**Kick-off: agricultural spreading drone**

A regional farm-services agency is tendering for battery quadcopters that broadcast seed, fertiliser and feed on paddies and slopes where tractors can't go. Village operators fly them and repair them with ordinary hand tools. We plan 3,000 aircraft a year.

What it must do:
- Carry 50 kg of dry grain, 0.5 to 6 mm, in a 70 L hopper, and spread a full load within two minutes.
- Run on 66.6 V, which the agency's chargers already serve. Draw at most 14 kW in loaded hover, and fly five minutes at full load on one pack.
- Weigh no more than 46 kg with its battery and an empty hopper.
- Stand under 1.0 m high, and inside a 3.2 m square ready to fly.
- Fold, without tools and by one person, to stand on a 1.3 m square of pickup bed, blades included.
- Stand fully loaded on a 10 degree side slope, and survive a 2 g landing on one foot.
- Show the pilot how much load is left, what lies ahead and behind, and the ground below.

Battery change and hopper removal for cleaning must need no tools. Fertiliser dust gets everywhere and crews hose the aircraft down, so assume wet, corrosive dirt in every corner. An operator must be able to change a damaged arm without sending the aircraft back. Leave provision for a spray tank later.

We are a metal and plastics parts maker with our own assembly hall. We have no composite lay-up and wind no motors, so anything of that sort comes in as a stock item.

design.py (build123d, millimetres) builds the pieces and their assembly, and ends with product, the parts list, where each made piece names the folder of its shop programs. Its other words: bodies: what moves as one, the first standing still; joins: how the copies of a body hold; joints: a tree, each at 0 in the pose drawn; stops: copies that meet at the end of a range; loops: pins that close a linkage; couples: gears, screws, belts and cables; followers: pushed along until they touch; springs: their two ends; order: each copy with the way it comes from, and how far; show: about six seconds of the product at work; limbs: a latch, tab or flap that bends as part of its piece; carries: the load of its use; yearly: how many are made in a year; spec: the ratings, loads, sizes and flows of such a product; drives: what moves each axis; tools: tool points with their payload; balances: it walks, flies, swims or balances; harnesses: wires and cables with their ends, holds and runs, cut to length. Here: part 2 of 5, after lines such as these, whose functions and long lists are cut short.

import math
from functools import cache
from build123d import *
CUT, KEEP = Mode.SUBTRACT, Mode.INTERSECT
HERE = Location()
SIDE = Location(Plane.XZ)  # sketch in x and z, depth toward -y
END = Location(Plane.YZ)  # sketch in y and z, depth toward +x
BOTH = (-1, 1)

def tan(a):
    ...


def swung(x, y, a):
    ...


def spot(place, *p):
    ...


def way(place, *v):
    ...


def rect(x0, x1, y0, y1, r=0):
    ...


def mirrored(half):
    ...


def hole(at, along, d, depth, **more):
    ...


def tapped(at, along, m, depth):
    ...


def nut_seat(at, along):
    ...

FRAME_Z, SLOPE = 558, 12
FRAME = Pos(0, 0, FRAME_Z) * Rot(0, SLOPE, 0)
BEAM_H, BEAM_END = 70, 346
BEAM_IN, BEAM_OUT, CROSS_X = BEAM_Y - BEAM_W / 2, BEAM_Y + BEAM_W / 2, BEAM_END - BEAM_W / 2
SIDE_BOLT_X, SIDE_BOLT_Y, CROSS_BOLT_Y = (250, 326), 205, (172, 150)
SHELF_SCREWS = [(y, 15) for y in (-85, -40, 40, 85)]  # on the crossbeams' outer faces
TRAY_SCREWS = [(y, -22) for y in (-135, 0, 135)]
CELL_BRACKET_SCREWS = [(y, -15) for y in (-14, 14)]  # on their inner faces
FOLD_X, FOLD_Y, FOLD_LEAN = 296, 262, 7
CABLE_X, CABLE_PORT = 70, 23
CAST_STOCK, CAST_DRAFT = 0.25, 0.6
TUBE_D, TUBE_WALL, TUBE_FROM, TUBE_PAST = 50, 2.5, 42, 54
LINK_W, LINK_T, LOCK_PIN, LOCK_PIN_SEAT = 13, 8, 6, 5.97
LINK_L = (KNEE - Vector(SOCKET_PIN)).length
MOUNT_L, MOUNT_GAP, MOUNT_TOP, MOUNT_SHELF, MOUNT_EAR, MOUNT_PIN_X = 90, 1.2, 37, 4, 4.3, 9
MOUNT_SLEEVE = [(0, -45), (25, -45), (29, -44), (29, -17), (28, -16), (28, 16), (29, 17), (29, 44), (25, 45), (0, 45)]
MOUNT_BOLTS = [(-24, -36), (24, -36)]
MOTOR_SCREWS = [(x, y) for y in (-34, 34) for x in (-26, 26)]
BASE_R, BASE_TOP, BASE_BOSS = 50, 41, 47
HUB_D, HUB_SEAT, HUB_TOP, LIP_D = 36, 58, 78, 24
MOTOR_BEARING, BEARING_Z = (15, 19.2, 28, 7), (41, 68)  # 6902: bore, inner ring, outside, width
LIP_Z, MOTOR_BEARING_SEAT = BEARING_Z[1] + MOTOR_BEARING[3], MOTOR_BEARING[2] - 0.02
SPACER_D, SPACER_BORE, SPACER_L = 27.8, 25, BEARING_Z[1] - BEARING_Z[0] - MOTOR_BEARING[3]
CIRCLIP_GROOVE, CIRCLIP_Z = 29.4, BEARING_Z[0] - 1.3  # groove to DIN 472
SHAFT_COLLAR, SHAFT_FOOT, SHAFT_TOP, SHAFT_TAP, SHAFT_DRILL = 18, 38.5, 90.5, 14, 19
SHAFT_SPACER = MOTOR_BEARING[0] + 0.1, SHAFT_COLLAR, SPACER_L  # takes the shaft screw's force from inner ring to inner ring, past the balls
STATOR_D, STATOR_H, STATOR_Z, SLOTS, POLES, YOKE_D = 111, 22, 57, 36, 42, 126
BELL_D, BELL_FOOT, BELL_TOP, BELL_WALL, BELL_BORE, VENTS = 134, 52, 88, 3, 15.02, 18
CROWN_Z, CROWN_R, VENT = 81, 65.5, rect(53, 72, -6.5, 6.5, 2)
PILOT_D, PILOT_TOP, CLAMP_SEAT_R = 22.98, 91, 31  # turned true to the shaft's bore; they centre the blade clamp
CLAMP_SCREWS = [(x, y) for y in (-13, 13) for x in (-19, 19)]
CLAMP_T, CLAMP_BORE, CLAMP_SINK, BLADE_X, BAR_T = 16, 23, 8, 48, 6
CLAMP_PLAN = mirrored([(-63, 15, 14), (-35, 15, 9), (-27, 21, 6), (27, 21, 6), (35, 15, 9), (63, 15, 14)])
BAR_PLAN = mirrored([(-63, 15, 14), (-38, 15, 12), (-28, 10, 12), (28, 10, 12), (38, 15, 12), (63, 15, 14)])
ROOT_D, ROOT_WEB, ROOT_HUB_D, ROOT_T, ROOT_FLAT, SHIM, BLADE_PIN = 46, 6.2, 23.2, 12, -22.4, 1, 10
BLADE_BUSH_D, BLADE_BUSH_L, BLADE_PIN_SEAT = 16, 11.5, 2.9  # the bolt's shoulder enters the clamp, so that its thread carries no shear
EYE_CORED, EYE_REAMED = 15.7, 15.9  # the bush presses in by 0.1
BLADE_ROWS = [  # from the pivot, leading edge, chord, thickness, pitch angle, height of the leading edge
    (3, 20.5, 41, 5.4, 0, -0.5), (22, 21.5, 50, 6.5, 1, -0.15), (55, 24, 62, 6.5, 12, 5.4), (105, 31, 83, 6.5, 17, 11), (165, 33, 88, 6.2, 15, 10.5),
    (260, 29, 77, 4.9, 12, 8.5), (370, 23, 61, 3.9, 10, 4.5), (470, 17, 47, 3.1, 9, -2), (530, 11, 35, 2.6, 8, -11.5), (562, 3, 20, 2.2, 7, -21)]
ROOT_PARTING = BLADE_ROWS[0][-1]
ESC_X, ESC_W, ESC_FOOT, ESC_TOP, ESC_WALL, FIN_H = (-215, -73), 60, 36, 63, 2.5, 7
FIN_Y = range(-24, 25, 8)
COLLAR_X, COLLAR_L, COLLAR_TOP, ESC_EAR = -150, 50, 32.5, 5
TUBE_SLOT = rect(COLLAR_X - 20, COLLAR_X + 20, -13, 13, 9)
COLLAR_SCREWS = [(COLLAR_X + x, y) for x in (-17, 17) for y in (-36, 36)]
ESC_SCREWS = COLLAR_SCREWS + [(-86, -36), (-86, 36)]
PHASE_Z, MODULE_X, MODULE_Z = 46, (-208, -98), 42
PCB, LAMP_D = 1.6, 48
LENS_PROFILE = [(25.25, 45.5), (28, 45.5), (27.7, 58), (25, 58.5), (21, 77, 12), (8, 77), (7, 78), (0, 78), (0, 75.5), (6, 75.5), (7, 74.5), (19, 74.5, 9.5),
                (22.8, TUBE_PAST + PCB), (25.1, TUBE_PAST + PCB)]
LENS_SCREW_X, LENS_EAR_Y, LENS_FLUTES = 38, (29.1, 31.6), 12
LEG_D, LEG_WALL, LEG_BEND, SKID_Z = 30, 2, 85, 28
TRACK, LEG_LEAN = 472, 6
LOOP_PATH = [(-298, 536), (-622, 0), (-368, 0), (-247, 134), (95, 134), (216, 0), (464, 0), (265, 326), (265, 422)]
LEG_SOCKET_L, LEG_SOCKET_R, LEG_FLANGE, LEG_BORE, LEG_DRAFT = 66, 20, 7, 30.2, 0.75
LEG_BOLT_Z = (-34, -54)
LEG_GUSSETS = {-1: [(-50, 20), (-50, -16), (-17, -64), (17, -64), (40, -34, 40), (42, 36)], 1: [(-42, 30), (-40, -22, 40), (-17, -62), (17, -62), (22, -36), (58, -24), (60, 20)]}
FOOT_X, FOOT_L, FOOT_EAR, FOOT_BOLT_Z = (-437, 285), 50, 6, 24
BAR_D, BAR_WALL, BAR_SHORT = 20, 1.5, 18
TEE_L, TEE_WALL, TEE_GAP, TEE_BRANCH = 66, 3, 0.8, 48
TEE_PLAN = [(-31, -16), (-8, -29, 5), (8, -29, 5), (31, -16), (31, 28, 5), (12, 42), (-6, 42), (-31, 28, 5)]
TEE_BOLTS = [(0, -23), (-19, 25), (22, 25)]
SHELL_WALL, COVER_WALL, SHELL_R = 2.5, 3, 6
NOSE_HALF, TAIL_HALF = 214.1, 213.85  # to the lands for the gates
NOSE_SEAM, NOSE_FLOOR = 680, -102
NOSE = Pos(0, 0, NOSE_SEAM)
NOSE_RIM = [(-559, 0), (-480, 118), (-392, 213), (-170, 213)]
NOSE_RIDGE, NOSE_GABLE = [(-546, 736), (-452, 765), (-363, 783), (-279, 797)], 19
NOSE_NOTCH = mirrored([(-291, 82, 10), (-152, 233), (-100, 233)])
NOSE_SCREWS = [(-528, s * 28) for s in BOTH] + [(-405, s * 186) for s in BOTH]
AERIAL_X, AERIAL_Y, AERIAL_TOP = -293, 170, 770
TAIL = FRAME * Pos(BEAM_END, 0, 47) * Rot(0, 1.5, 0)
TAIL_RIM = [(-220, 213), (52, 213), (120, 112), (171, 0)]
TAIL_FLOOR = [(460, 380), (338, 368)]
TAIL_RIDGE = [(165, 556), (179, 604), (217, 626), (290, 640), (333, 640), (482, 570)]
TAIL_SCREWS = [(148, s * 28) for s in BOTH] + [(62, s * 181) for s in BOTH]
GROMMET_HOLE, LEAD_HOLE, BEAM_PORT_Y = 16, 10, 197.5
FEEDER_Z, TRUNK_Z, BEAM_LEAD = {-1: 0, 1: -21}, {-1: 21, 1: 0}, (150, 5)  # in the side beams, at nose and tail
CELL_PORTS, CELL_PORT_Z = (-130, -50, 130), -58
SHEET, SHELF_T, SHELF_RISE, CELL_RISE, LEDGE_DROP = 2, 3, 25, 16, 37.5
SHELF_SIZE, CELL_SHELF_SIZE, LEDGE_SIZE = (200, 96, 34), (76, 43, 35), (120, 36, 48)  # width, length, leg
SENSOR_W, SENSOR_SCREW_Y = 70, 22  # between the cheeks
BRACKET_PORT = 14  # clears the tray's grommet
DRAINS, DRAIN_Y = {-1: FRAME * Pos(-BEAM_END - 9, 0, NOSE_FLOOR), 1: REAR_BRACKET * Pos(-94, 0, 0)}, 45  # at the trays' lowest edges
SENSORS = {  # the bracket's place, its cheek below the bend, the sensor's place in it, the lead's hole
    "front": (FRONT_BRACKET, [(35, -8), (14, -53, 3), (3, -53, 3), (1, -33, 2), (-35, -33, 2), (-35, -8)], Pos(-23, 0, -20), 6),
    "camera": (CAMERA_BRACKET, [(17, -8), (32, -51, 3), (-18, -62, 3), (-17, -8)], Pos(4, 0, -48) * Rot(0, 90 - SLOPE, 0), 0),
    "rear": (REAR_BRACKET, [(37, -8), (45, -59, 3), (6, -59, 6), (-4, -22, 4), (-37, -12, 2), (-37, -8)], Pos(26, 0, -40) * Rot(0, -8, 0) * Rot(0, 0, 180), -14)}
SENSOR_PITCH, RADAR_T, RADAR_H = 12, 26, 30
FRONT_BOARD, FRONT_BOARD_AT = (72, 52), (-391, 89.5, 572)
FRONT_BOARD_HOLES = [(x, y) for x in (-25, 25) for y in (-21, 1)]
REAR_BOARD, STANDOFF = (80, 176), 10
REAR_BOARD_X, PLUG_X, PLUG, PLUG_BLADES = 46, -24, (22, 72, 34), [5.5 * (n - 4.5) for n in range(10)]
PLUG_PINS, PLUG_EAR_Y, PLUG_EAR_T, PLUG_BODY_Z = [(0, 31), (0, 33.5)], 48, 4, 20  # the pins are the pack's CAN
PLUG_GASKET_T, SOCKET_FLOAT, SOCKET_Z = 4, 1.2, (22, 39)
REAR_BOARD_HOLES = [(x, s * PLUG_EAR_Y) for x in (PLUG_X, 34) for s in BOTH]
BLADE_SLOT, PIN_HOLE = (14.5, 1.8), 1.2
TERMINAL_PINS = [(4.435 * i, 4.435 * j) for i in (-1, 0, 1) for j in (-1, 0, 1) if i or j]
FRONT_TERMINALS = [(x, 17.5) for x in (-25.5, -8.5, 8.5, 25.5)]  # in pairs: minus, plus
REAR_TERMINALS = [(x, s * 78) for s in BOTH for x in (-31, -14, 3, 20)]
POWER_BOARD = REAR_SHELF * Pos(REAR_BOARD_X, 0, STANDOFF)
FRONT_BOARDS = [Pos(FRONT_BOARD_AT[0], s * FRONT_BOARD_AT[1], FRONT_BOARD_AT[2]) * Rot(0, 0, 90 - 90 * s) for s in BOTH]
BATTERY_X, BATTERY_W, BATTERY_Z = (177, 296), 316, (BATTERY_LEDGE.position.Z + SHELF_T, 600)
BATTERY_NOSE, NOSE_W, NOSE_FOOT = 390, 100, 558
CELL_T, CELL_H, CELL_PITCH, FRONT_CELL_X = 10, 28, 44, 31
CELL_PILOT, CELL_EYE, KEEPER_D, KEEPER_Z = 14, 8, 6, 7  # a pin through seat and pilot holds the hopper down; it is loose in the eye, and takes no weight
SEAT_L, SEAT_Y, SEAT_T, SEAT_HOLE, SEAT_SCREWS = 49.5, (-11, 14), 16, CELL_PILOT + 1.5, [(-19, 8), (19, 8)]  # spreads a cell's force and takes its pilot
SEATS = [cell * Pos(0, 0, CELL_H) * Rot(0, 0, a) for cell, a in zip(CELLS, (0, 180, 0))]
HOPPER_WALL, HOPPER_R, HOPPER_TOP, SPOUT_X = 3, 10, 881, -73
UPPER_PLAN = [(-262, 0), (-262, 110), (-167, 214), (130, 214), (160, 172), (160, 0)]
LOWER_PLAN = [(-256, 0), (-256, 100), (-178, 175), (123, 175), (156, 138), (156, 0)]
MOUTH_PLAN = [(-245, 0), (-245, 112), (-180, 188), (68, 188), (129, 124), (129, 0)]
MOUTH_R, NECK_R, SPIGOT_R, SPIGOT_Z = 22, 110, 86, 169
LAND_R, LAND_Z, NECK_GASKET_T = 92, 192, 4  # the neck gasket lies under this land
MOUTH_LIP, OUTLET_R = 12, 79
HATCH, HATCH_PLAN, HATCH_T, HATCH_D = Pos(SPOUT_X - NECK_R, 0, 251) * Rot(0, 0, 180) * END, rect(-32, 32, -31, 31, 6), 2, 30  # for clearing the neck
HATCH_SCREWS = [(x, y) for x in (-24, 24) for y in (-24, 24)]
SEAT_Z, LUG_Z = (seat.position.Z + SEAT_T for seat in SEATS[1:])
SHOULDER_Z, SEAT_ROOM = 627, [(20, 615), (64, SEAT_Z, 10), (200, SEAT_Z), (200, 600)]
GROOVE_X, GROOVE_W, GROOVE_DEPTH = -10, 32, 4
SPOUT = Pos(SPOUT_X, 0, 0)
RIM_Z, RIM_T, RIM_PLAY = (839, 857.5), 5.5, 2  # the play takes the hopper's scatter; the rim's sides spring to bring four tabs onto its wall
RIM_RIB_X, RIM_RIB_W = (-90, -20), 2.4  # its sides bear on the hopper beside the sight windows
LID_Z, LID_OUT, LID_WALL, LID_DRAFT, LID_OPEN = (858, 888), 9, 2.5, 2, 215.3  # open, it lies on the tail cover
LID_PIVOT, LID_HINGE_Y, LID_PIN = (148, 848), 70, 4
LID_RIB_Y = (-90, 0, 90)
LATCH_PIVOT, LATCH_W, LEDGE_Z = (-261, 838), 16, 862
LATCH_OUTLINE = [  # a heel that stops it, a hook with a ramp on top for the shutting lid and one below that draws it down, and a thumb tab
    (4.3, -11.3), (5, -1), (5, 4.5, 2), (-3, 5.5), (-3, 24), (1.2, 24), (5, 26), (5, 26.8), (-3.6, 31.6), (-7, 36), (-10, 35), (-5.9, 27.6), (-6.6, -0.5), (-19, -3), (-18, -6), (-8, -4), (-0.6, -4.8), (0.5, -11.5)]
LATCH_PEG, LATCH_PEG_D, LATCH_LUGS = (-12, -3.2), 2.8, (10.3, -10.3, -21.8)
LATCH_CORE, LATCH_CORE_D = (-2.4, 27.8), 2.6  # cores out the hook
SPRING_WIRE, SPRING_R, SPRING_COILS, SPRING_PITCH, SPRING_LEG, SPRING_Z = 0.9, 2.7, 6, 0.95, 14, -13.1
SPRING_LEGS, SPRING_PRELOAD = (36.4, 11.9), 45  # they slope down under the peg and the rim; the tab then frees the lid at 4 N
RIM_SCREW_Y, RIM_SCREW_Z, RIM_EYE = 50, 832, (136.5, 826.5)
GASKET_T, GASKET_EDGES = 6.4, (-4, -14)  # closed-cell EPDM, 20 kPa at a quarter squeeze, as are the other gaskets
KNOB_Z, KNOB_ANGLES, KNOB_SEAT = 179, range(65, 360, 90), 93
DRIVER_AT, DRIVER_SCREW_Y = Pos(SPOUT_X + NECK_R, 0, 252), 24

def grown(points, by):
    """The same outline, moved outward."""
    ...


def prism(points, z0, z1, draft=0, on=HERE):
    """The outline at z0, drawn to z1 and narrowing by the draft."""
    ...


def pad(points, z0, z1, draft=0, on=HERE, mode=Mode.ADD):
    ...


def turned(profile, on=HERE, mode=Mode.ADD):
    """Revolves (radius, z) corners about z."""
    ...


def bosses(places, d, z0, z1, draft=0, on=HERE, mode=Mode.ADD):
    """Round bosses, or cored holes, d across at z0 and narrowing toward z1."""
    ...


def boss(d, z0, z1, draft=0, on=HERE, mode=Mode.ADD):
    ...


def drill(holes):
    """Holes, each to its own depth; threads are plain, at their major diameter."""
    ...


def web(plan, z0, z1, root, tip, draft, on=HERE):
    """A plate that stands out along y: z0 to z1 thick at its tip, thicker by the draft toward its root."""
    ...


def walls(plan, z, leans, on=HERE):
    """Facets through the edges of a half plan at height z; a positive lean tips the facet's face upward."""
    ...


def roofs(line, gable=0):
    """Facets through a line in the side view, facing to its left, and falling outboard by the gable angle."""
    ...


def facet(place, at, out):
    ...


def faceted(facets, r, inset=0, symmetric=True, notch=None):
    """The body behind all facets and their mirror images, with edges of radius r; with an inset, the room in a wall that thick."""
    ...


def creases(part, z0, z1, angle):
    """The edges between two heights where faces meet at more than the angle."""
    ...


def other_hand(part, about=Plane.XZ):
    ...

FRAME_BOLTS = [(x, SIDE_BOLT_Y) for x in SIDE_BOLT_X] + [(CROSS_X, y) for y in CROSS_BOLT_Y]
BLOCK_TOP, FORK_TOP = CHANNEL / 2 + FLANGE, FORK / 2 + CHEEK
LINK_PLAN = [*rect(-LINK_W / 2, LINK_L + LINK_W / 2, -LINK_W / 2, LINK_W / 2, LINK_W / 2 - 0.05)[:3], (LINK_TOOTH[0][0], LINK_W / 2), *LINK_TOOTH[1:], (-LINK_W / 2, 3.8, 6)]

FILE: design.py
def make_lock_link():
    """The tooth's slope pushes the catch's pin back as the lever shuts."""
    with BuildPart() as link:
        pad(LINK_PLAN, -LINK_T / 2, LINK_T / 2)
        with Locations((0, 0), (LINK_L, 0)):
            Hole((LOCK_PIN + 0.05) / 2)
    return link.part


# Propulsion unit

MOUNT_PINS = [Rot(0, 0, a) * SIDE * Pos(x, 0, MOUNT_SLEEVE[4][0]) for a in (0, 180) for x in (-MOUNT_PIN_X, MOUNT_PIN_X)]
LENS_SCREWS = [Pos(LENS_SCREW_X, 0, 0) * Rot(90 * s, 0, 0) * Pos(0, 0, LENS_EAR_Y[1]) for s in BOTH]
MOUNT_HOLES = ([tapped(p.position, way(p, 0, 0, -1), 4, 3) for p in MOUNT_PINS]
               + [tapped((LENS_SCREW_X, s * MOUNT_SLEEVE[2][0], 0), (0, -s, 0), 3, 4) for s in BOTH])


def make_motor_mount(cast=False):
    """A slit collar under a shelf for the motor."""
    half = MOUNT_L / 2
    with BuildPart() as mount:
        turned(MOUNT_SLEEVE, END)
        for s in BOTH:
            pad(rect(-half - 1, half + 1, MOUNT_TOP - MOUNT_SHELF - 0.4, MOUNT_TOP + 0.8), 0, s * 41, CAST_DRAFT, SIDE)
            pad(rect(2 - half, half - 2, 26, MOUNT_TOP - 1), 0, s * 3, 2, SIDE)
            pad([(-42, -26), (-34, -46), (34, -46), (42, -26)], 0, s * MOUNT_EAR, 2, SIDE)
            pad(rect(-32, 32, -48, -44, 1), 0, s * 18, 1.5, SIDE)  # foot for the spray option's nozzle
            bosses(MOUNT_BOLTS, 5.5, 0, s * MOUNT_EAR, -2, SIDE, CUT)
        if cast:
            boss(TUBE_D - 0.5, half + 1, -half - 1, CAST_DRAFT, END, CUT)
        else:
            boss(TUBE_D + 0.04, -MOUNT_L, MOUNT_L, on=END, mode=CUT)
            pad(rect(-MOUNT_L, MOUNT_L, -MOUNT_GAP / 2, MOUNT_GAP / 2), 0, -60, mode=CUT)
            split(bisect_by=Plane.XY.offset(MOUNT_TOP), keep=Keep.BOTTOM)
            bosses(MOTOR_SCREWS, 4.5, MOUNT_TOP - 6, MOUNT_TOP, mode=CUT)
            drill(MOUNT_HOLES)
    return mount.part


BASE_HOLES = [tapped((x, y, MOUNT_TOP), (0, 0, 1), 4, BASE_BOSS - MOUNT_TOP) for x, y in MOTOR_SCREWS]


def make_motor_base(cast=False):
    seat, bore, lip = HUB_D / 2, MOTOR_BEARING_SEAT / 2, LIP_D / 2
    k = 0.3 if cast else 0  # stock, doubled or trebled at the far end for draft
    with BuildPart() as base:
        turned([(bore - k, MOUNT_TOP), (BASE_R, MOUNT_TOP), (BASE_R - 0.2, BASE_TOP), (seat + 2.4, BASE_TOP), (seat + 2, HUB_SEAT + k), (seat + 2 * k, HUB_SEAT + k),
                (seat + k, HUB_TOP), (lip - 0.2, HUB_TOP), (lip, LIP_Z - k), (bore - 3 * k, LIP_Z - k)])
        bosses(MOTOR_SCREWS, 10, BASE_TOP, BASE_BOSS, 3)
        for a in (0, 25, 78, 102, 150, -25, -78, -102, -150):  # cooling ribs
            pad(rect(seat + 1, BASE_R - 2, -1.5, 1.5), BASE_TOP, BASE_BOSS + 2, 2, Rot(0, 0, a))
        if not cast:
            boss(CIRCLIP_GROOVE, CIRCLIP_Z, BEARING_Z[0], mode=CUT)
            drill(BASE_HOLES)
    return base.part


BELL_HOLES = [tapped((x, y, BELL_TOP), (0, 0, -1), 5, 8) for x, y in CLAMP_SCREWS]
YOKE_TOP = STATOR_Z + STATOR_H
BELL_ROOF = [(YOKE_D / 2 - 4, BELL_TOP - BELL_WALL), (YOKE_D / 2 - 2.6, CROWN_Z)]


def make_motor_bell(cast=False):
    """Balanced with its magnet ring and clamp; the marks of that are left off"""
    r, yoke, bore, pilot, under = BELL_D / 2, YOKE_D / 2, BELL_BORE / 2, PILOT_D / 2, BELL_TOP - BELL_WALL
    k = 0.3 if cast else 0
    lead_in = [(pilot + k, PILOT_TOP)] if cast else [(pilot, PILOT_TOP - 0.5), (pilot - 0.5, PILOT_TOP)]
    with BuildPart() as bell:
        turned([(yoke - k, BELL_FOOT), (r, BELL_FOOT), (r - 0.5, CROWN_Z), (CROWN_R, CROWN_Z), (CROWN_R - 0.5, BELL_TOP - 0.4, 2), (CLAMP_SEAT_R + 0.4, BELL_TOP - 0.4),
                (CLAMP_SEAT_R - k, BELL_TOP + k), (pilot + 1.5 * k, BELL_TOP + k), *lead_in, (bore - 2 * k, PILOT_TOP), (bore - k, LIP_Z), (9.5, LIP_Z), (9.8, HUB_TOP + 1),
                (12.5, HUB_TOP + 1.5), (13, under), *BELL_ROOF, (yoke - 2, YOKE_TOP - k), (yoke - 2.5 * k, YOKE_TOP - k)])
        bosses(CLAMP_SCREWS, 11, under, BELL_TOP - 8, 3)
        add([prism(VENT, CROWN_Z, BELL_TOP, -4, Rot(0, 0, 360 * n / VENTS)) for n in range(VENTS)], mode=CUT)  # the ribs between the vents are the motor's fan
        if not cast:
            drill(BELL_HOLES)
    return bell.part


SHAFT_PROFILE = [(MOTOR_BEARING[0] / 2 - 0.5, SHAFT_TOP), (MOTOR_BEARING[0] / 2, SHAFT_TOP - 1), (MOTOR_BEARING[0] / 2, BEARING_Z[0]), (SHAFT_COLLAR / 2, BEARING_Z[0]), (SHAFT_COLLAR / 2, SHAFT_FOOT)]


def make_motor_shaft():
    with BuildPart() as shaft:
        turned([(0, SHAFT_TOP), *SHAFT_PROFILE, (0, SHAFT_FOOT)])
        turned([(0, 0), (3, 0), (3, -SHAFT_TAP), (2.5, -SHAFT_TAP), (2.5, 1.5 - SHAFT_DRILL), (0, -SHAFT_DRILL)], Pos(0, 0, SHAFT_TOP), CUT)
    return shaft.part


def ring(bore, d, z0, z1):
    with BuildPart() as part:
        with BuildSketch(Plane.XY.offset(z0)):
            Circle(d / 2)
            Circle(bore / 2, mode=CUT)
        extrude(amount=z1 - z0)
    return part.part


def make_bearing_spacer():
    return ring(SPACER_BORE, SPACER_D, 0, SPACER_L)


def make_shaft_spacer():
    bore, d, length = SHAFT_SPACER
    return ring(bore, d, 0, length)


BLADE_PIVOTS = [(BLADE_X, 0), (-BLADE_X, 0)]


def make_blade_clamp():
    with BuildPart() as clamp:
        pad(CLAMP_PLAN, 0, CLAMP_T)
        Hole(CLAMP_BORE / 2)
        chamfer(clamp.edges(Select.LAST).filter_by(GeomType.CIRCLE).sort_by(Axis.Z)[0], 0.5)
        with Locations(*[(x, y, CLAMP_T) for x, y in BLADE_PIVOTS]):
            CounterBoreHole(8 / 2, BLADE_PIN / 2, BLADE_PIN_SEAT)
        with Locations(*[(x, y, CLAMP_T) for x, y in CLAMP_SCREWS]):
            CounterBoreHole(5.5 / 2, 10 / 2, CLAMP_SINK)
    return clamp.part


def make_clamp_bar():
    with BuildPart() as bar:
        pad(BAR_PLAN, 0, BAR_T)
        with Locations(*BLADE_PIVOTS):
            Hole((BLADE_PIN + 0.05) / 2)
    return bar.part


def blade_plane(x, lead, pitch, height):
    """A section's place: origin on the leading edge, x forward along the chord."""
    return Pos(x, lead, height) * Rot(pitch, 0, 0) * END


def aerofoil(x, lead, chord, thick, pitch, height):
    """Both edges end in a land that a mould can fill."""
    shape = [(0, 0), (0.08, 0.62), (0.3, 1), (0.65, 0.68), (1, 0)]
    top, under = ([Vector(-0.4 - (chord - 0.8) * u, s * (0.5 + (thick - 1) * share * v)) for u, v in shape] for s, share in ((1, 0.6), (-1, 0.4)))
    edges = [Edge.make_spline(p, parameters=[0, 0.15, 0.38, 0.7, 1]) for p in (top, under)]
    edges += [Edge.make_line(p[k], tip) for p in (top, under) for k, tip in ((0, (0, 0)), (-1, (-chord, 0)))]
    return blade_plane(x, lead, pitch, height) * Face(Wire(edges))


BLADE_HOLES = [hole((0, 0, ROOT_T / 2), (0, 0, -1), 15.75, ROOT_T + 6, ream=EYE_REAMED)]


@cache
def make_blade_ccw(moulded=False):
    with BuildPart() as blade:
        loft([aerofoil(*row) for row in BLADE_ROWS])
        bore, hub, r = (EYE_CORED if moulded else EYE_REAMED) / 2, ROOT_HUB_D / 2, ROOT_D / 2
        half = [(bore, ROOT_T / 2), (hub - 0.3, ROOT_T / 2), (hub, ROOT_WEB / 2, 0.8), (r - 0.3, ROOT_WEB / 2)]
        turned([*[(x, -z, *more) for x, z, *more in half], (r, ROOT_PARTING), *half[::-1]])
        boss(2 * bore, -ROOT_T, ROOT_T, mode=CUT)
        for s in BOTH:
            pad(rect(-ROOT_D, ROOT_FLAT, -9, 9), ROOT_PARTING, s * ROOT_T, -0.6, mode=CUT)
    return blade.part


def make_blade_cw(moulded=False):
    return other_hand(make_blade_ccw(moulded))


ESC_PLAN = rect(*ESC_X, -ESC_W / 2, ESC_W / 2, 6)
ESC_EARS = [rect(x - 6, x + 6, -42, 42, 5) for x, _ in ESC_SCREWS[::2]]


def make_controller_housing():
    with BuildPart() as housing:
        pad(ESC_PLAN, ESC_FOOT, ESC_TOP, 1.5)
        for ear in ESC_EARS:
            pad(ear, ESC_FOOT, ESC_FOOT + ESC_EAR, 3)
        for y in FIN_Y:
            pad(rect(ESC_X[0] + 4, ESC_X[1] - 4, y - 1.3, y + 1.3), ESC_TOP, ESC_TOP + FIN_H, 3)
        pad(grown(ESC_PLAN, -ESC_WALL), ESC_FOOT, ESC_TOP - ESC_WALL, 2, mode=CUT)
        pad(rect(ESC_X[1] - 6, ESC_X[1] + 3, -11.5, 11.5), ESC_FOOT, PHASE_Z + 4, 3, mode=CUT)  # phase leads
        bosses(ESC_SCREWS, 4.6, ESC_FOOT, ESC_FOOT + ESC_EAR, -3, mode=CUT)
    return housing.part


def make_controller_base():
    under = ESC_FOOT - 3
    with BuildPart() as base:
        for plan in (ESC_PLAN, *ESC_EARS):
            pad(plan, ESC_FOOT, under, 2)
        for x in (-205, COLLAR_X - 20, COLLAR_X + 20, -86):  # cradles on the tube
            pad(rect(x - 1.5, x + 1.5, -20, 20), under, 16, 1)
        boss(TUBE_D, *ESC_X, on=END, mode=CUT)
        bosses(ESC_SCREWS[4:], 9, under, 20, 1)
        bosses(ESC_SCREWS[4:], 3.3, ESC_FOOT, 20, -0.6, mode=CUT)
        bosses(COLLAR_SCREWS, 4.6, ESC_FOOT, under, -2, mode=CUT)
        pad(grown(TUBE_SLOT, -0.05), under, 19, 0.6)  # cable chimney, which keys the controller to the tube
        pad(grown(TUBE_SLOT, -2), 19, ESC_FOOT, -0.6, mode=CUT)
    return base.part


def make_arm_collar():
    def trough(r):
        return [(-r, 0), (r, 0), (r + 1, COLLAR_TOP), (-r - 1, COLLAR_TOP)]

    x0, x1, r = COLLAR_X - COLLAR_L / 2, COLLAR_X + COLLAR_L / 2, TUBE_D / 2
    with BuildPart() as collar:
        boss(TUBE_D + 6, x0, x1, on=END)
        pad(trough(r + 3), x0, x1, on=END)
        pad(rect(x0, x1, -43, 43), COLLAR_TOP, COLLAR_TOP - 3)
        pad(rect(x0, x1, -42, 42, 5), COLLAR_TOP, -30, 1, mode=KEEP)
        bosses(COLLAR_SCREWS, 9, COLLAR_TOP - 3, 19, 1)
        bosses(COLLAR_SCREWS, 3.3, COLLAR_TOP, 19, -0.6, mode=CUT)
        boss(TUBE_D, x0 - 1, x1 + 1, on=END, mode=CUT)
        pad(trough(r), x0 - 1, x1 + 1, on=END, mode=CUT)
    return collar.part


LENS_HOLES = [hole((s * LENS_EAR_Y[1], 0, LENS_SCREW_X), (-s, 0, 0), 3.4, 5) for s in BOTH]


def make_lamp_lens(moulded=False):
    foot, (inner, outer) = LENS_PROFILE[0][1], LENS_EAR_Y
    with BuildPart() as lens:
        turned(LENS_PROFILE)
        pad(rect(-13, 13, -44, -26.5, 2), foot, 57, 1)  # downward light guide
        pad(rect(-10.5, 10.5, -41.5, -29, 1), foot, 54.5, 1, mode=CUT)
        bosses([swung(24, 0, 360 * (n + 0.5) / LENS_FLUTES) for n in range(LENS_FLUTES)], 3, 57.5, 66, 3)  # flutes
        for a in (0, 180):  # ears that reach back over the motor mount
            pad(rect(26.5, outer + 0.08, -5, 5), foot, foot + 4, 1, Rot(0, 0, a))
            pad(rect(inner - 0.1, outer + 0.08, -5, 5), foot, LENS_SCREW_X - 5, 0.6, Rot(0, 0, a))
        if not moulded:
            drill(LENS_HOLES)
    return lens.part


def make_lamp_board():
    with BuildPart() as board:
        boss(LAMP_D, 0, PCB)
    return board.part


def power_board(size, holes, d, terminals, slots=(), pins=()):
    with BuildPart() as board:
        with BuildSketch():
            Rectangle(*size)
            with Locations(*holes):
                Circle(d / 2, mode=CUT)
            with Locations(*terminals):
                Circle(5.3 / 2, mode=CUT)
                with Locations(*TERMINAL_PINS):
                    Circle(1.85 / 2, mode=CUT)
            for slot in slots:
                with Locations(slot):
                    SlotOverall(*BLADE_SLOT, mode=CUT)
            for pin in pins:
                with Locations(pin):
                    Circle(PIN_HOLE / 2, mode=CUT)
        extrude(amount=PCB)
    return board.part


def make_rear_power_board():
    """The wide holes let the plug line up with the battery before the screws are tightened."""
    return power_board(REAR_BOARD, REAR_BOARD_HOLES, 5.3, REAR_TERMINALS, [(PLUG_X, y) for y in PLUG_BLADES], [(PLUG_X + x, y) for x, y in PLUG_PINS])


def make_front_power_board():
    return power_board(FRONT_BOARD, FRONT_BOARD_HOLES, 3.2, FRONT_TERMINALS)


# Landing gear

def loop_place(s):
    return Pos(0, s * TRACK / 2, SKID_Z) * Rot(s * LEG_LEAN, 0, 0)


def leg_top(e):
    """The loop's front (-1) or rear (1) end, z out of the tube."""
    (x, z), (x1, z1) = LOOP_PATH[::-e][:2]
    return Pos(x, 0, z) * Rot(0, math.degrees(math.atan2(x - x1, z - z1)), 0)


LOOP_HOLES = [hole(spot(leg_top(e), 0, -LEG_D / 2, z), (0, 1, 0), 5.5, LEG_D + 3) for e in BOTH for z in LEG_BOLT_Z]


def make_landing_loop():
    with BuildPart() as loop:
        with BuildLine():
            FilletPolyline(*[(x, 0, z) for x, z in LOOP_PATH], radius=LEG_BEND)
        with BuildSketch(Plane(leg_top(-1))):
            Circle(LEG_D / 2)
            Circle(LEG_D / 2 - LEG_WALL, mode=CUT)
        sweep()
        drill(LOOP_HOLES)
    return loop.part


def leg_seat(e):
    """The underside of the hinge block, seen from a left leg socket."""
    return (loop_place(-1) * leg_top(e)).inverse() * FRAME * Pos(0, 0, -BLOCK_TOP)


def leg_socket_r(z):
    return LEG_SOCKET_R + z * tan(LEG_DRAFT)


def leg_socket_holes(e):
    return ([tapped(spot(leg_seat(e), e * x, -y, 0), way(leg_seat(e), 0, 0, -1), 5, LEG_FLANGE) for x, y in FRAME_BOLTS[:3]]
            + [hole((0, -LEG_SOCKET_R, z), (0, 1, 0), 5.5, 2 * LEG_SOCKET_R + 3) for z in LEG_BOLT_Z])


@cache
def leg_socket(e, cast):
    seat, high = leg_seat(e), 46
    corners = [spot(seat, e * x, -y, 0) for x, y, _ in rect(SIDE_BOLT_X[0] - 11, SIDE_BOLT_X[1] + 15, 159 + 3 * e, BEAM_OUT - 1)]
    with BuildPart() as socket:
        add(prism([(p.X, p.Y, 5) for p in corners], high, -high, 1) & prism(rect(-400, 400, -300, 0), -LEG_FLANGE, 1, on=seat))
        boss(2 * leg_socket_r(high), high, -LEG_SOCKET_L, LEG_DRAFT)
        web(LEG_GUSSETS[e], -1.6, 1.6, high, -LEG_SOCKET_L, LEG_DRAFT, SIDE)
        split(bisect_by=Plane(seat), keep=Keep.BOTTOM)
        if cast:
            boss(LEG_BORE - 2, -LEG_SOCKET_L, high, 0.6, mode=CUT)
        else:
            boss(LEG_BORE, -LEG_SOCKET_L, high, mode=CUT)
            drill(leg_socket_holes(e))
    return socket.part


def make_front_left_leg_socket(cast=False):
    return leg_socket(-1, cast)


def make_rear_left_leg_socket(cast=False):
    return leg_socket(1, cast)


def make_front_right_leg_socket(cast=False):
    return other_hand(leg_socket(-1, cast))


def make_rear_right_leg_socket(cast=False):
    return other_hand(leg_socket(1, cast))


def tee_place(e, s):
    """On the middle of the arch's slope: x up the tube, y toward the crossbar."""
    low, high = (spot(loop_place(s), x, 0, z) for x, z in (LOOP_PATH[2:4] if e < 0 else LOOP_PATH[5:3:-1]))
    return Location(Plane(low + (high - low) * 0.54, x_dir=high - low, z_dir=(high - low).cross(Vector(0, -s, 0))))


TEE_BAR = Location(Plane((0, 0, 0), x_dir=(0, 0, -1), z_dir=way(tee_place(-1, -1).inverse(), 0, 1, 0)))
BAR_HALF = round(-tee_place(-1, -1).position.Y - BAR_SHORT)
BAR_SEAT = -tee_place(-1, -1).position.Y - BAR_HALF


@cache
def make_tee_half_a():
    r, b, half = LEG_D / 2, BAR_D / 2, TEE_L / 2
    with BuildPart() as tee:
        turned([(0, -half), (r, -half), (r + TEE_WALL, 1 - half), (r + TEE_WALL, half - 1), (r, half), (0, half)], END)
        turned([(0, 0), (b + TEE_WALL, 0), (b + TEE_WALL, TEE_BRANCH - 1), (b, TEE_BRANCH), (0, TEE_BRANCH)], TEE_BAR)
        split(bisect_by=Plane.XY.offset(TEE_GAP / 2))
        pad(TEE_PLAN, TEE_GAP / 2, TEE_WALL + 1, 2)
        boss(LEG_D, -TEE_L, TEE_L, on=END, mode=CUT)
        turned([(0, BAR_SEAT - 0.4), (b, BAR_SEAT), (b, TEE_L), (0, TEE_L)], TEE_BAR, CUT)
        bosses(TEE_BOLTS, 4.4, 0, TEE_WALL + 1, -1, mode=CUT)
    return tee.part


def make_tee_half_b():
    return other_hand(make_tee_half_a(), Plane.XY)


def make_crossbar():
    return ring(BAR_D - 2 * BAR_WALL, BAR_D, -BAR_HALF, BAR_HALF)


def make_foot():
    with BuildPart() as foot:
        pad([(-15, -SKID_Z, 3), (15, -SKID_Z, 3), (22, 20, 19), (-22, 20, 19)], -FOOT_L / 2, FOOT_L / 2, on=END)
        pad([(-FOOT_L / 2 + 4, -SKID_Z), (FOOT_L / 2 - 4, -SKID_Z), (FOOT_L / 2, -18), (FOOT_L / 2 - 4, 21), (4 - FOOT_L / 2, 21), (-FOOT_L / 2, -18)], -30, 30, on=SIDE, mode=KEEP)
        pad([(-15, 17), (15, 17), (12, 30, 3), (-12, 30, 3)], -FOOT_EAR, FOOT_EAR, on=SIDE)
        boss(LEG_D, -FOOT_L, FOOT_L, on=END, mode=CUT)
        pad(rect(-0.75, 0.75, 0, 40), -FOOT_L, FOOT_L, on=END, mode=CUT)
        bosses([(-8, -20.5), (8, -20.5)], 7, -FOOT_L, FOOT_L, on=END, mode=CUT)
        bosses([(0, FOOT_BOLT_Z)], 4.4, -20, 20, on=SIDE, mode=CUT)
    return foot.part


# Nose and tail shells

def corner(e, s):
    """A hinge block's place; e is -1 at the nose, s is -1 on the left."""
    return FRAME * Pos(e * FOLD_X, s * FOLD_Y, 0) * Rot(0, 90 - 90 * e - SLOPE - FOLD_LEAN, 0)


def grommet_place(e, s):
    """Where an arm's harness passes the tray's side wall, z outward."""
    p, seam = spot(corner(e, s), CABLE_X, 0, 0), NOSE if e < 0 else TAIL
    q = spot(seam.inverse(), *p)
    return seam * Pos(q.X, s * (NOSE_RIM[-1][1] + q.Z * tan(1.5)), q.Z) * Rot(-s * 91.5, 0, 0)


def tray_holes(e):
    def in_wall(y, z, d):
        return hole(spot(FRAME, e * BEAM_END, y, z), way(FRAME, e, 0, 0), d, SHELL_WALL + 0.3 * d + 0.5)

    holes = [in_wall(y, z, 4.5) for y, z in SHELF_SCREWS] + [nut_seat(spot(FRAME, e * BEAM_END, y, z), way(FRAME, e, 0, 0)) for y, z in TRAY_SCREWS]
    holes += [hole(spot(DRAINS[e], 0, s * DRAIN_Y, 0), way(DRAINS[e], 0, 0, 1), 4, 6) for s in BOTH]
    holes += [in_wall(s * BEAM_PORT_Y, FEEDER_Z[e], GROMMET_HOLE) for s in BOTH] + [in_wall(s * BEAM_PORT_Y, TRUNK_Z[e], LEAD_HOLE) for s in {-1, e}]
    holes += [in_wall(y, CELL_PORT_Z, LEAD_HOLE) for y in CELL_PORTS if e < 0]
    holes += [hole(grommet_place(e, s).position, way(grommet_place(e, s), 0, 0, -1), GROMMET_HOLE, 8) for s in BOTH]
    for name in ("front", "camera") if e < 0 else ("rear",):
        place, _, _, lead = SENSORS[name]
        holes += [hole(spot(place, x, y, 0), way(place, 0, 0, 1), d, 6) for x, y, d in ((0, -SENSOR_SCREW_Y, 4.5), (0, SENSOR_SCREW_Y, 4.5), (lead, 0, LEAD_HOLE))]
    back = HERE if e < 0 else TAIL.inverse()
    return [{**h, "at": list(spot(back, *h["at"])), "along": list(way(back, *h["along"]))} for h in holes]


NOSE_TRAY_WALLS = walls(NOSE_RIM, NOSE_SEAM, (-21, -11, -1.5))


@cache
def nose_tray_body(inset):
    facets = NOSE_TRAY_WALLS + [
        facet(FRAME, (0, 0, NOSE_FLOOR), (0, 0, -1)), facet(FRAME, (0, 150, NOSE_FLOOR), (0, 3, -4)), facet(FRAME, (-BEAM_END, 0, 0), (1, 0, 0)), facet(NOSE, (0, 0, 30), (0, 0, 1))]
    return faceted(facets, SHELL_R, inset)


def cover_bosses(places, body, seam):
    """Screw bosses that grow from a tray's sloping wall up to the seam."""
    for x, y in places:
        down = Plane((x, y, 0), z_dir=(0, 0, -1))
        add(seam * Solid.make_cone(3.6, 4.6, 110, down) & body(1))
        add(seam * Solid.make_cone(1.5, 0.5, 110, down) & body(SHELL_WALL + 0.2), mode=CUT)


def make_nose_tray(moulded=False):
    posts = [tuple(spot(board, x, y, 0))[:2] for board in FRONT_BOARDS for x, y in FRONT_BOARD_HOLES]
    with BuildPart() as tray:
        bosses(posts, 5.7, FRONT_BOARD_AT[2], 520, -0.55)
        bosses(posts, 2.4, FRONT_BOARD_AT[2], FRONT_BOARD_AT[2] - 13, 0.55, mode=CUT)
        add(nose_tray_body(1), mode=KEEP)
        add(nose_tray_body(0) - nose_tray_body(SHELL_WALL))
        split(bisect_by=Plane(NOSE), keep=Keep.BOTTOM)
        cover_bosses(NOSE_SCREWS, nose_tray_body, NOSE)
        if not moulded:
            drill(tray_holes(-1))
    return tray.part


@cache
def tail_tray_body(inset):
    facets = walls(TAIL_RIM, 0, (-1.5, -12, -11), TAIL) + roofs(TAIL_FLOOR) + [
        facet(HERE, (340, 208, 422), (0, 3, -5)), facet(FRAME, (BEAM_END, 0, 0), (-1, 0, 0)), facet(TAIL, (0, 0, 30), (0, 0, 1))]
    return TAIL.inverse() * faceted(facets, SHELL_R, inset)


def make_tail_tray(moulded=False):
    with BuildPart() as tray:
        add(tail_tray_body(0))
        add(tail_tray_body(SHELL_WALL), mode=CUT)
        split(bisect_by=Plane.XY, keep=Keep.BOTTOM)
        cover_bosses(TAIL_SCREWS, tail_tray_body, HERE)
        if not moulded:
            drill(tray_holes(1))
    return tray.part


def side_view(place, x, z):
    p = spot(place, x, 0, z)
    return p.X, p.Z


# What lies under each cover's lower edge: the seam, then a step over the hinge block down to the beam
UNDER_NOSE = [(-700, 500), (-700, NOSE_SEAM), (-325, NOSE_SEAM), *[side_view(FRAME, *p) for p in ((-336, 48), (-240, 48), (-232, 37), (0, 37))], (8, 500)]
UNDER_TAIL = [(8, 380), *[side_view(FRAME, *p) for p in ((0, 37), (232, 37), (240, 47), (BEAM_END, 47))], side_view(TAIL, 300, 0), (640, 380)]


def shoulders(facets, inset):
    """Sinks a shoulder into each side of a cover."""
    hollow = faceted(facets, SHELL_R, -inset, symmetric=False)
    add([hollow, hollow.mirror(Plane.XZ)], mode=CUT)


def screw_wells(places, seam, inset):
    """Wells at a cover's rim, each with a floor on the seam; they open both upward and along the screw."""
    axis = (way(seam, 0, 0, 1) + Vector(0, 0, 1)).normalized()
    for x, y in places:
        well = Solid.make_cone(4.4 + inset, 7.4 + inset + 110 * axis.X, 110, Plane(spot(seam, x, y, 0) - axis * 6, z_dir=axis))
        add(well if inset else well.split(Plane(seam).offset(SHELL_WALL)), mode=CUT)

@cache
def nose_cover_body(inset):
    top = AERIAL_TOP - inset
    with BuildPart() as body:
        add(faceted(walls(NOSE_RIM, NOSE_SEAM, (11, 6, 1.5)) + roofs(NOSE_RIDGE, NOSE_GABLE) + roofs([(-162, 800), (-158, 600), (-600, 600)]), SHELL_R, inset))
        shoulders([facet(HERE, (0, 213, 707), (0, -1, -9)), facet(HERE, (0, 128, 716), (0, -4, -3)), facet(HERE, (-392, 213, 707), (-4, -2, -5))], inset)
        for s in BOTH:
            turned([(0, 700), (32 - inset, 700), (20 - 0.84 * inset, top, 6 - inset), (0, top)], Pos(AERIAL_X, s * AERIAL_Y, 0))
        pad(grown(NOSE_NOTCH, inset), 590, 820, -1, mode=CUT)
        screw_wells(NOSE_SCREWS, NOSE, inset)
    return body.part


def make_nose_cover():
    with BuildPart() as cover:
        add(nose_cover_body(0))
        add(nose_cover_body(COVER_WALL), mode=CUT)
        pad(UNDER_NOSE, -300, 300, on=SIDE, mode=CUT)
        split(bisect_by=Plane.XZ.offset(-NOSE_HALF))
        bosses(NOSE_SCREWS, 3.9, 0, SHELL_WALL, -1, NOSE, CUT)
    return cover.part


BATTERY_NOTCH = rect(100, BATTERY_X[1] + 15, -169, 169, 8)
PLUG_WELL, WELL_FLOOR = rect(250, BATTERY_NOSE + 3, -NOSE_W / 2 - 3, NOSE_W / 2 + 3, 8), NOSE_FOOT - 2  # it drains forward, into the open bay
PLUG_AT = POWER_BOARD * Pos(PLUG_X, 0, PCB)
PLUG_PLAN = rect(-PLUG[0] / 2, PLUG[0] / 2, -PLUG[1] / 2, PLUG[1] / 2, 2)
PLUG_FLANGE, PLUG_GASKET_BORE, SOCKET_FLANGE = (grown(PLUG_PLAN, by) for by in (5, -0.2, 3.5))
PLUG_FLANGE_Z = WELL_FLOOR - COVER_WALL - 0.7 * PLUG_GASKET_T - PLUG_AT.position.Z  # the gasket seals the plug under the well's floor
TAIL_COVER_HOLES = [hole(spot(TAIL, x, y, 0), way(TAIL, 0, 0, 1), 3.9, 4) for x, y in TAIL_SCREWS]


@cache
def tail_cover_body(inset):
    with BuildPart() as body:
        add(faceted(walls(TAIL_RIM, 0, (4, 24, 33), TAIL) + roofs(TAIL_RIDGE[:-1]) + roofs(TAIL_RIDGE[-2:], 4) + [facet(TAIL, (0, 0, -35), (0, 0, -1))], SHELL_R, inset))
        shoulders([facet(HERE, (217, 170, 628), (-4, -3, -15)), facet(HERE, (300, 112, 610), (-1, -8, -5))], inset)
        pad(grown(BATTERY_NOTCH, inset), 480, 660, -1, mode=CUT)
        pad(grown(PLUG_WELL, inset), WELL_FLOOR - inset, 660, -2, mode=CUT)
        screw_wells(TAIL_SCREWS, TAIL, inset)
    return body.part


def make_tail_cover(moulded=False):
    with BuildPart() as cover:
        add(tail_cover_body(0))
        add(tail_cover_body(COVER_WALL), mode=CUT)
        pad(UNDER_TAIL, -300, 300, on=SIDE, mode=CUT)
        split(bisect_by=Plane.XZ.offset(-TAIL_HALF))
        pad(grown(PLUG_PLAN, 1), 10, 30, -2, PLUG_AT, CUT)
        if not moulded:
            drill(TAIL_COVER_HOLES)
    return cover.part


# Sheet brackets

SHELF_HOLES = [(REAR_BOARD_X + x, y) for x, y in REAR_BOARD_HOLES]
SHELF_LEG = Rot(0, SLOPE, 0)
SHELF_NUTS = [nut_seat(spot(SHELF_LEG, 0, y, -SHELF_RISE), way(SHELF_LEG, 1, 0, 0)) for y, _ in SHELF_SCREWS] + [nut_seat((x, y, 0), (0, 0, -1)) for x, y in SHELF_HOLES]
CELL_SHELF_HOLES = [(FRONT_CELL_X, s * CELL_PITCH / 2) for s in BOTH]
CELL_LEG_HOLES, LEDGE_HOLES = ([(y, -drop) for y, _ in CELL_BRACKET_SCREWS] for drop in (CELL_RISE, LEDGE_DROP))


def shelf(width, length, drop, holes=(), leg_holes=(), nuts=()):
    """A level shelf, top on z = 0, with a leg that lies on a crossbeam's leaning face."""
    t = SHELF_T
    section = [(length, 0), (0, 0, 2 * t), side_view(SHELF_LEG, 0, -drop), side_view(SHELF_LEG, t, -drop), (t * tan(45 - SLOPE / 2), -t, t), (length, -t)]
    with BuildPart() as bracket:
        pad(section, -width / 2, width / 2, on=SIDE)
        drill([hole((x, y, 0), (0, 0, -1), 4.5, t) for x, y in holes])
        drill([hole(spot(SHELF_LEG, 0, y, z), way(SHELF_LEG, 1, 0, 0), 4.5, t + 1) for y, z in leg_holes])
        drill(nuts)
    return bracket.part


def make_shelf():
    return shelf(*SHELF_SIZE, nuts=SHELF_NUTS)


def make_cell_bracket():
    return shelf(*CELL_SHELF_SIZE, CELL_SHELF_HOLES, CELL_LEG_HOLES)


def make_battery_ledge():
    return shelf(*LEDGE_SIZE, leg_holes=LEDGE_HOLES)


def sensor_screws(name):
    return [side_view(SENSORS[name][2], 0, s * SENSOR_PITCH / 2) for s in BOTH]


def sensor_bracket(name):
    """A channel that hangs under a tray, with the sensor between its cheeks."""
    _, cheek, _, lead = SENSORS[name]
    t, w = SHEET, SENSOR_W / 2
    with BuildPart() as bracket:
        pad([(-w - t, -70), (-w - t, 0, 2 * t), (w + t, 0, 2 * t), (w + t, -70), (w, -70), (w, -t, t), (-w, -t, t), (-w, -70)], -60, 60, on=END)
        pad([(cheek[0][0], 1), *cheek, (cheek[-1][0], 1)], -50, 50, on=SIDE, mode=KEEP)
        bosses([(0, s * SENSOR_SCREW_Y) for s in BOTH], 4.5, 0, -t, mode=CUT)
        bosses([(lead, 0)], BRACKET_PORT, 0, -t, mode=CUT)
        bosses(sensor_screws(name), 3.4, -50, 50, on=SIDE, mode=CUT)
    return bracket.part


def make_front_radar_bracket():
    return sensor_bracket("front")


def make_camera_bracket():
    return sensor_bracket("camera")


def make_rear_radar_bracket():
    return sensor_bracket("rear")


# Hopper and lid

def mouth(by):
    return grown(mirrored([(x, y, MOUTH_R) for x, y in MOUTH_PLAN[1:-1]]), by)


def grooved(body, half_width, inset):
    """The body with an upright stiffening groove in each side."""
    y, w = half_width - inset, GROOVE_W / 2 + 0.2 * inset
    section = [(-w - 10, y + GROOVE_DEPTH), (10 - w, y - GROOVE_DEPTH), (w - 10, y - GROOVE_DEPTH), (w + 10, y + GROOVE_DEPTH)]
    return body - [prism([(GROOVE_X + u, s * v) for u, v in section], 200, 900) for s in BOTH]


@cache
def hopper_body(inset):
    """Shut at both ends, as it leaves the mould."""
    upright = [0] * 5
    upper = (walls(UPPER_PLAN, 0, upright) + walls(UPPER_PLAN, (795, 797, 797, 742, 766), (32, 36, 40, 42, 42))
             + roofs([(-300, 840), (200, 840)]) + roofs([(200, SHOULDER_Z), (-20, SHOULDER_Z), (-262, 678)]))
    lower = walls(LOWER_PLAN, 0, upright) + walls(LOWER_PLAN, (424, 440, 372, 404, 385), (-29, -27, -31, -44, -48)) + roofs([(-300, 720), (200, 720)]) + roofs([(200, 240), (-300, 240)])
    k = NECK_R * tan(22.5)
    octagon = [(SPOUT_X + x, y) for x, y in ((-NECK_R, 0), (-NECK_R, k), (-k, NECK_R), (k, NECK_R), (NECK_R, k), (NECK_R, 0))]
    neck = walls(octagon, 0, upright) + walls(octagon, 214, [-50] * 5) + roofs([(-300, 345), (200, 345)]) + roofs([(200, 195), (-300, 195)])
    lug = roofs([(-225, LUG_Z), (-288, LUG_Z), (-288, LUG_Z + 35), (-225, LUG_Z + 110), (-225, LUG_Z)]) + [facet(HERE, (0, 35, 0), (0, 1, 0))]
    with BuildPart() as body:
        add(grooved(faceted(upper, HOPPER_R, inset, notch=SEAT_ROOM), UPPER_PLAN[2][1], inset))
        add(grooved(faceted(lower, HOPPER_R, inset), LOWER_PLAN[2][1], inset))
        add(faceted(neck, 14, inset))
        add(faceted(lug, 8, inset))
        fillet(creases(body.part, SHOULDER_Z - 1, LUG_Z + 55, 66), 2 + inset)
        fillet(creases(body.part, 225, 345, 24), 4 + inset)
        turned([(0, SPIGOT_Z + inset), (SPIGOT_R - inset, SPIGOT_Z + inset, 6 - inset), (SPIGOT_R - inset, LAND_Z + inset, 0.6 + inset),
                (LAND_R - 0.66 * inset, LAND_Z + inset), (LAND_R + 5.5 - inset, 205 + 0.4 * inset), (0, 230)], SPOUT)
        pad(mouth(-inset), 730, HOPPER_TOP - inset)
        fillet(body.edges(Select.NEW), 3 + inset)
        fillet(body.faces().sort_by(Axis.Z)[-1].edges(), 6 - inset)
    return body.part


RIM_SCREWS = [Pos(x, s * RIM_SCREW_Y, RIM_SCREW_Z) * Rot(0, 90 * e, 0) for e, x in ((-1, MOUTH_PLAN[0][0]), (1, MOUTH_PLAN[-1][0])) for s in BOTH]
KNOBS = [Rot(0, 0, a) * Pos(0, 0, KNOB_Z) * Rot(0, 90, 0) for a in KNOB_ANGLES]
HOPPER_HOLES = ([nut_seat(p.position, way(p, 0, 0, -1)) for p in RIM_SCREWS + [HATCH * Pos(x, y) for x, y in HATCH_SCREWS]]
                + [hole(spot(SPOUT * p, 0, 0, SPIGOT_R), way(p, 0, 0, -1), 5.2, 7) for p in KNOBS]
                + [hole(HATCH.position, (1, 0, 0), HATCH_D, 14)]
                + [nut_seat(spot(DRIVER_AT, 0, s * DRIVER_SCREW_Y, 0), (-1, 0, 0)) for s in BOTH]
                + [nut_seat(spot(seat, x, y, SEAT_T), (0, 0, 1)) for seat in SEATS for x, y in SEAT_SCREWS])


def make_hopper():
    with BuildPart() as hopper:
        add(hopper_body(0))
        add(hopper_body(HOPPER_WALL), mode=CUT)
        pad(mouth(-MOUTH_LIP), HOPPER_TOP + 1, HOPPER_TOP - 6, mode=CUT)
        boss(2 * OUTLET_R, SPIGOT_Z - 1, SPIGOT_Z + 6, on=SPOUT, mode=CUT)
        drill(HOPPER_HOLES)
    return hopper.part


SEAT_HOLES = [hole((SEAT_L / 2, 0, KEEPER_Z), (-1, 0, 0), KEEPER_D + 0.1, SEAT_L + 3), hole((0, 0, 0), (0, 0, 1), SEAT_HOLE, SEAT_T + 6, countersink=SEAT_HOLE + 2),
              *[hole((x, y, 0), (0, 0, 1), 4.5, SEAT_T + 3) for x, y in SEAT_SCREWS]]


def make_hopper_seat():
    with BuildPart() as seat:
        pad(rect(-SEAT_L / 2, SEAT_L / 2, *SEAT_Y), 0, SEAT_T)
        drill(SEAT_HOLES)
    return seat.part


def make_neck_hatch():
    with BuildPart() as hatch:
        pad(HATCH_PLAN, 0, HATCH_T)
        with Locations(*HATCH_SCREWS):
            Hole(4.5 / 2)
    return hatch.part


NECK_GASKET = 2 * SPIGOT_R - 1, 2 * LAND_R  # stretched over the spigot


def make_neck_gasket():
    return ring(*NECK_GASKET, 0, NECK_GASKET_T)


LID_FRONT, LID_REAR = MOUTH_PLAN[0][0] - LID_OUT, MOUTH_PLAN[-1][0] + LID_OUT
RIM_HOLES = ([hole(spot(p, 0, 0, RIM_T), way(p, 0, 0, -1), 4.5, 7) for p in RIM_SCREWS]
             + [hole((LID_PIVOT[0], s * (LID_HINGE_Y + 7), LID_PIVOT[1]), (0, -s, 0), 3.8, 17, ream=LID_PIN - 0.07) for s in BOTH]
             + [hole((LATCH_PIVOT[0], -13, LATCH_PIVOT[1]), (0, 1, 0), 3.8, 40, ream=LID_PIN - 0.07)]
             + [hole((RIM_EYE[0], s * (LID_HINGE_Y + 7), RIM_EYE[1]), (0, -s, 0), 5, 8) for s in BOTH])


def make_hopper_rim(moulded=False):
    z0, z1 = RIM_Z
    front, rear = MOUTH_PLAN[0][0] - RIM_PLAY, MOUTH_PLAN[-1][0] + RIM_PLAY
    hinge_lug = [(rear + 2, z0), (LID_PIVOT[0] + 8, z0), (LID_PIVOT[0] + 7, z1 - 2, 5), (rear + 2, z1 - 1)]
    latch_lug = [(front - 2, z0 - 11), (LATCH_PIVOT[0] - 1, z0 - 11), (LATCH_PIVOT[0] - 6.5, z0 - 4), (LATCH_PIVOT[0] - 7, z0), (LATCH_PIVOT[0] - 6, z0 + 6), (front - 2, z1 - 4)]
    eye = [(rear + 0.4, z0), (RIM_EYE[0] + 9, z0), (RIM_EYE[0] + 5, RIM_EYE[1] - 5.5, 5), (rear + 0.8, RIM_EYE[1] - 5.5, 4.5)]
    with BuildPart() as rim:
        pad(mouth(RIM_T), z0, z1, 0.6)
        pad(mouth(RIM_PLAY), z0, z1, -0.6, mode=CUT)
        for x0, x1 in ((-81, -29), (-232, -200)):  # sight windows
            pad([(x0 + 2, z0 + 7, 2), (x1 - 2, z0 + 7, 2), (x1, z1 + 1), (x0, z1 + 1)], -250, 250, on=SIDE, mode=CUT)
        for x, s in ((x, s) for x in RIM_RIB_X for s in BOTH):
            pad(rect(x - RIM_RIB_W / 2, x + RIM_RIB_W / 2, *sorted(s * (MOUTH_PLAN[2][1] + out) for out in (0, RIM_PLAY + 1))), z0, z1 - 2, 0.6)
        for p in RIM_SCREWS:
            x0, x1 = sorted(spot(p, 0, 0, out).X for out in (0, RIM_T))
            pad(rect(x0, x1, p.position.Y - 9, p.position.Y + 9), z0, RIM_SCREW_Z - 6, 0.55)
        pad(rect(front - RIM_T + RIM_PLAY, front, -13, 13), z0, z0 - 13, 0.6)
        for y in [s * LID_HINGE_Y + side * 4.6 for s in BOTH for side in BOTH]:
            web(hinge_lug, y - 1.8, y + 1.8, z0, z1, 0.6, SIDE)
        for y in (s * (LID_HINGE_Y + 4.6) for s in BOTH):
            web(eye, y - 1.7, y + 1.7, z0, RIM_EYE[1] - 8, 0.6, SIDE)
        for y in LATCH_LUGS:
            for tip in (z1, 2 * z0 - z1):
                web(latch_lug, y - 1.8, y + 1.8, z0, tip, 0.6, SIDE)
        if not moulded:
            drill(RIM_HOLES)
    return rim.part


LID_HOLES = [hole((LID_PIVOT[0], s * (LID_HINGE_Y + 3), LID_PIVOT[1]), (0, -s, 0), LID_PIN + 0.2, 8) for s in BOTH]
LID_LUG = [(LID_REAR - 2, LID_Z[0]), (LID_REAR + 2, LID_Z[0]), (LID_PIVOT[0] - 5, LID_PIVOT[1] - 6), (LID_PIVOT[0] + 8, LID_PIVOT[1] - 6), (LID_PIVOT[0] + 7, LID_Z[0]), (LID_REAR - 2, LID_Z[1] - 4)]


@cache
def lid_body(inset):
    with BuildPart() as body:
        pad(mouth(LID_OUT - inset), LID_Z[0], LID_Z[1] - inset, LID_DRAFT)
        fillet(body.faces().sort_by(Axis.Z)[-1].edges(), 4 - inset)
        for y in LID_RIB_Y:
            pad(grown(rect(-180, 64, y - 20, y + 20, 14), -0.4 * inset), LID_Z[1] - inset, LID_Z[1] + 2 - inset, 45)
    return body.part


def make_lid(moulded=False):
    under = LID_Z[1] - LID_WALL
    with BuildPart() as lid:
        add(lid_body(0))
        pad(rect(LID_FRONT - 9, LID_FRONT + 2, -20, 20, 2), LID_Z[0], LEDGE_Z, 2)
        for y in (-LID_HINGE_Y, LID_HINGE_Y):
            web(LID_LUG, y - 1.8, y + 1.8, LID_PIVOT[1] - 6, LID_Z[1], 0.6, SIDE)
        add(lid_body(LID_WALL), mode=CUT)
        add(prism(mouth(GASKET_EDGES[1] + 0.5), under, under - 4, 0.6) - prism(mouth(GASKET_EDGES[1] - 1.5), under, under - 4, -0.6))  # the gasket is stretched round this rib
        if not moulded:
            drill(LID_HOLES)
    return lid.part


def make_lid_gasket():
    with BuildPart() as gasket:
        pad(mouth(GASKET_EDGES[0]), 0, GASKET_T)
        pad(mouth(GASKET_EDGES[1]), 0, GASKET_T, mode=CUT)
    return gasket.part


def make_lid_latch():
    with BuildPart() as latch:
        for s in BOTH:
            pad(LATCH_OUTLINE, 0, s * LATCH_W / 2, 0.6)
            bosses([LATCH_CORE], LATCH_CORE_D, s * LATCH_W / 2, 0, 0.6, mode=CUT)
        bosses([LATCH_PEG], LATCH_PEG_D, -LATCH_W / 2, SPRING_Z - 2.5, 0.6)
        Hole((LID_PIN + 0.2) / 2)
    return latch.part


SPRING_TURN = 360 * SPRING_COILS + sum(SPRING_LEGS)
SPRING_L = SPRING_PITCH * SPRING_TURN / 360
SPRING_ENDS = [Rot(0, 0, SPRING_LEGS[0]) * Pos(0, SPRING_R, 0), Rot(0, 0, -SPRING_LEGS[1]) * Pos(0, SPRING_R, -SPRING_L)]
SPRING_TIPS = [spot(place, s * SPRING_LEG, 0, 0) for s, place in zip(BOTH, SPRING_ENDS)]
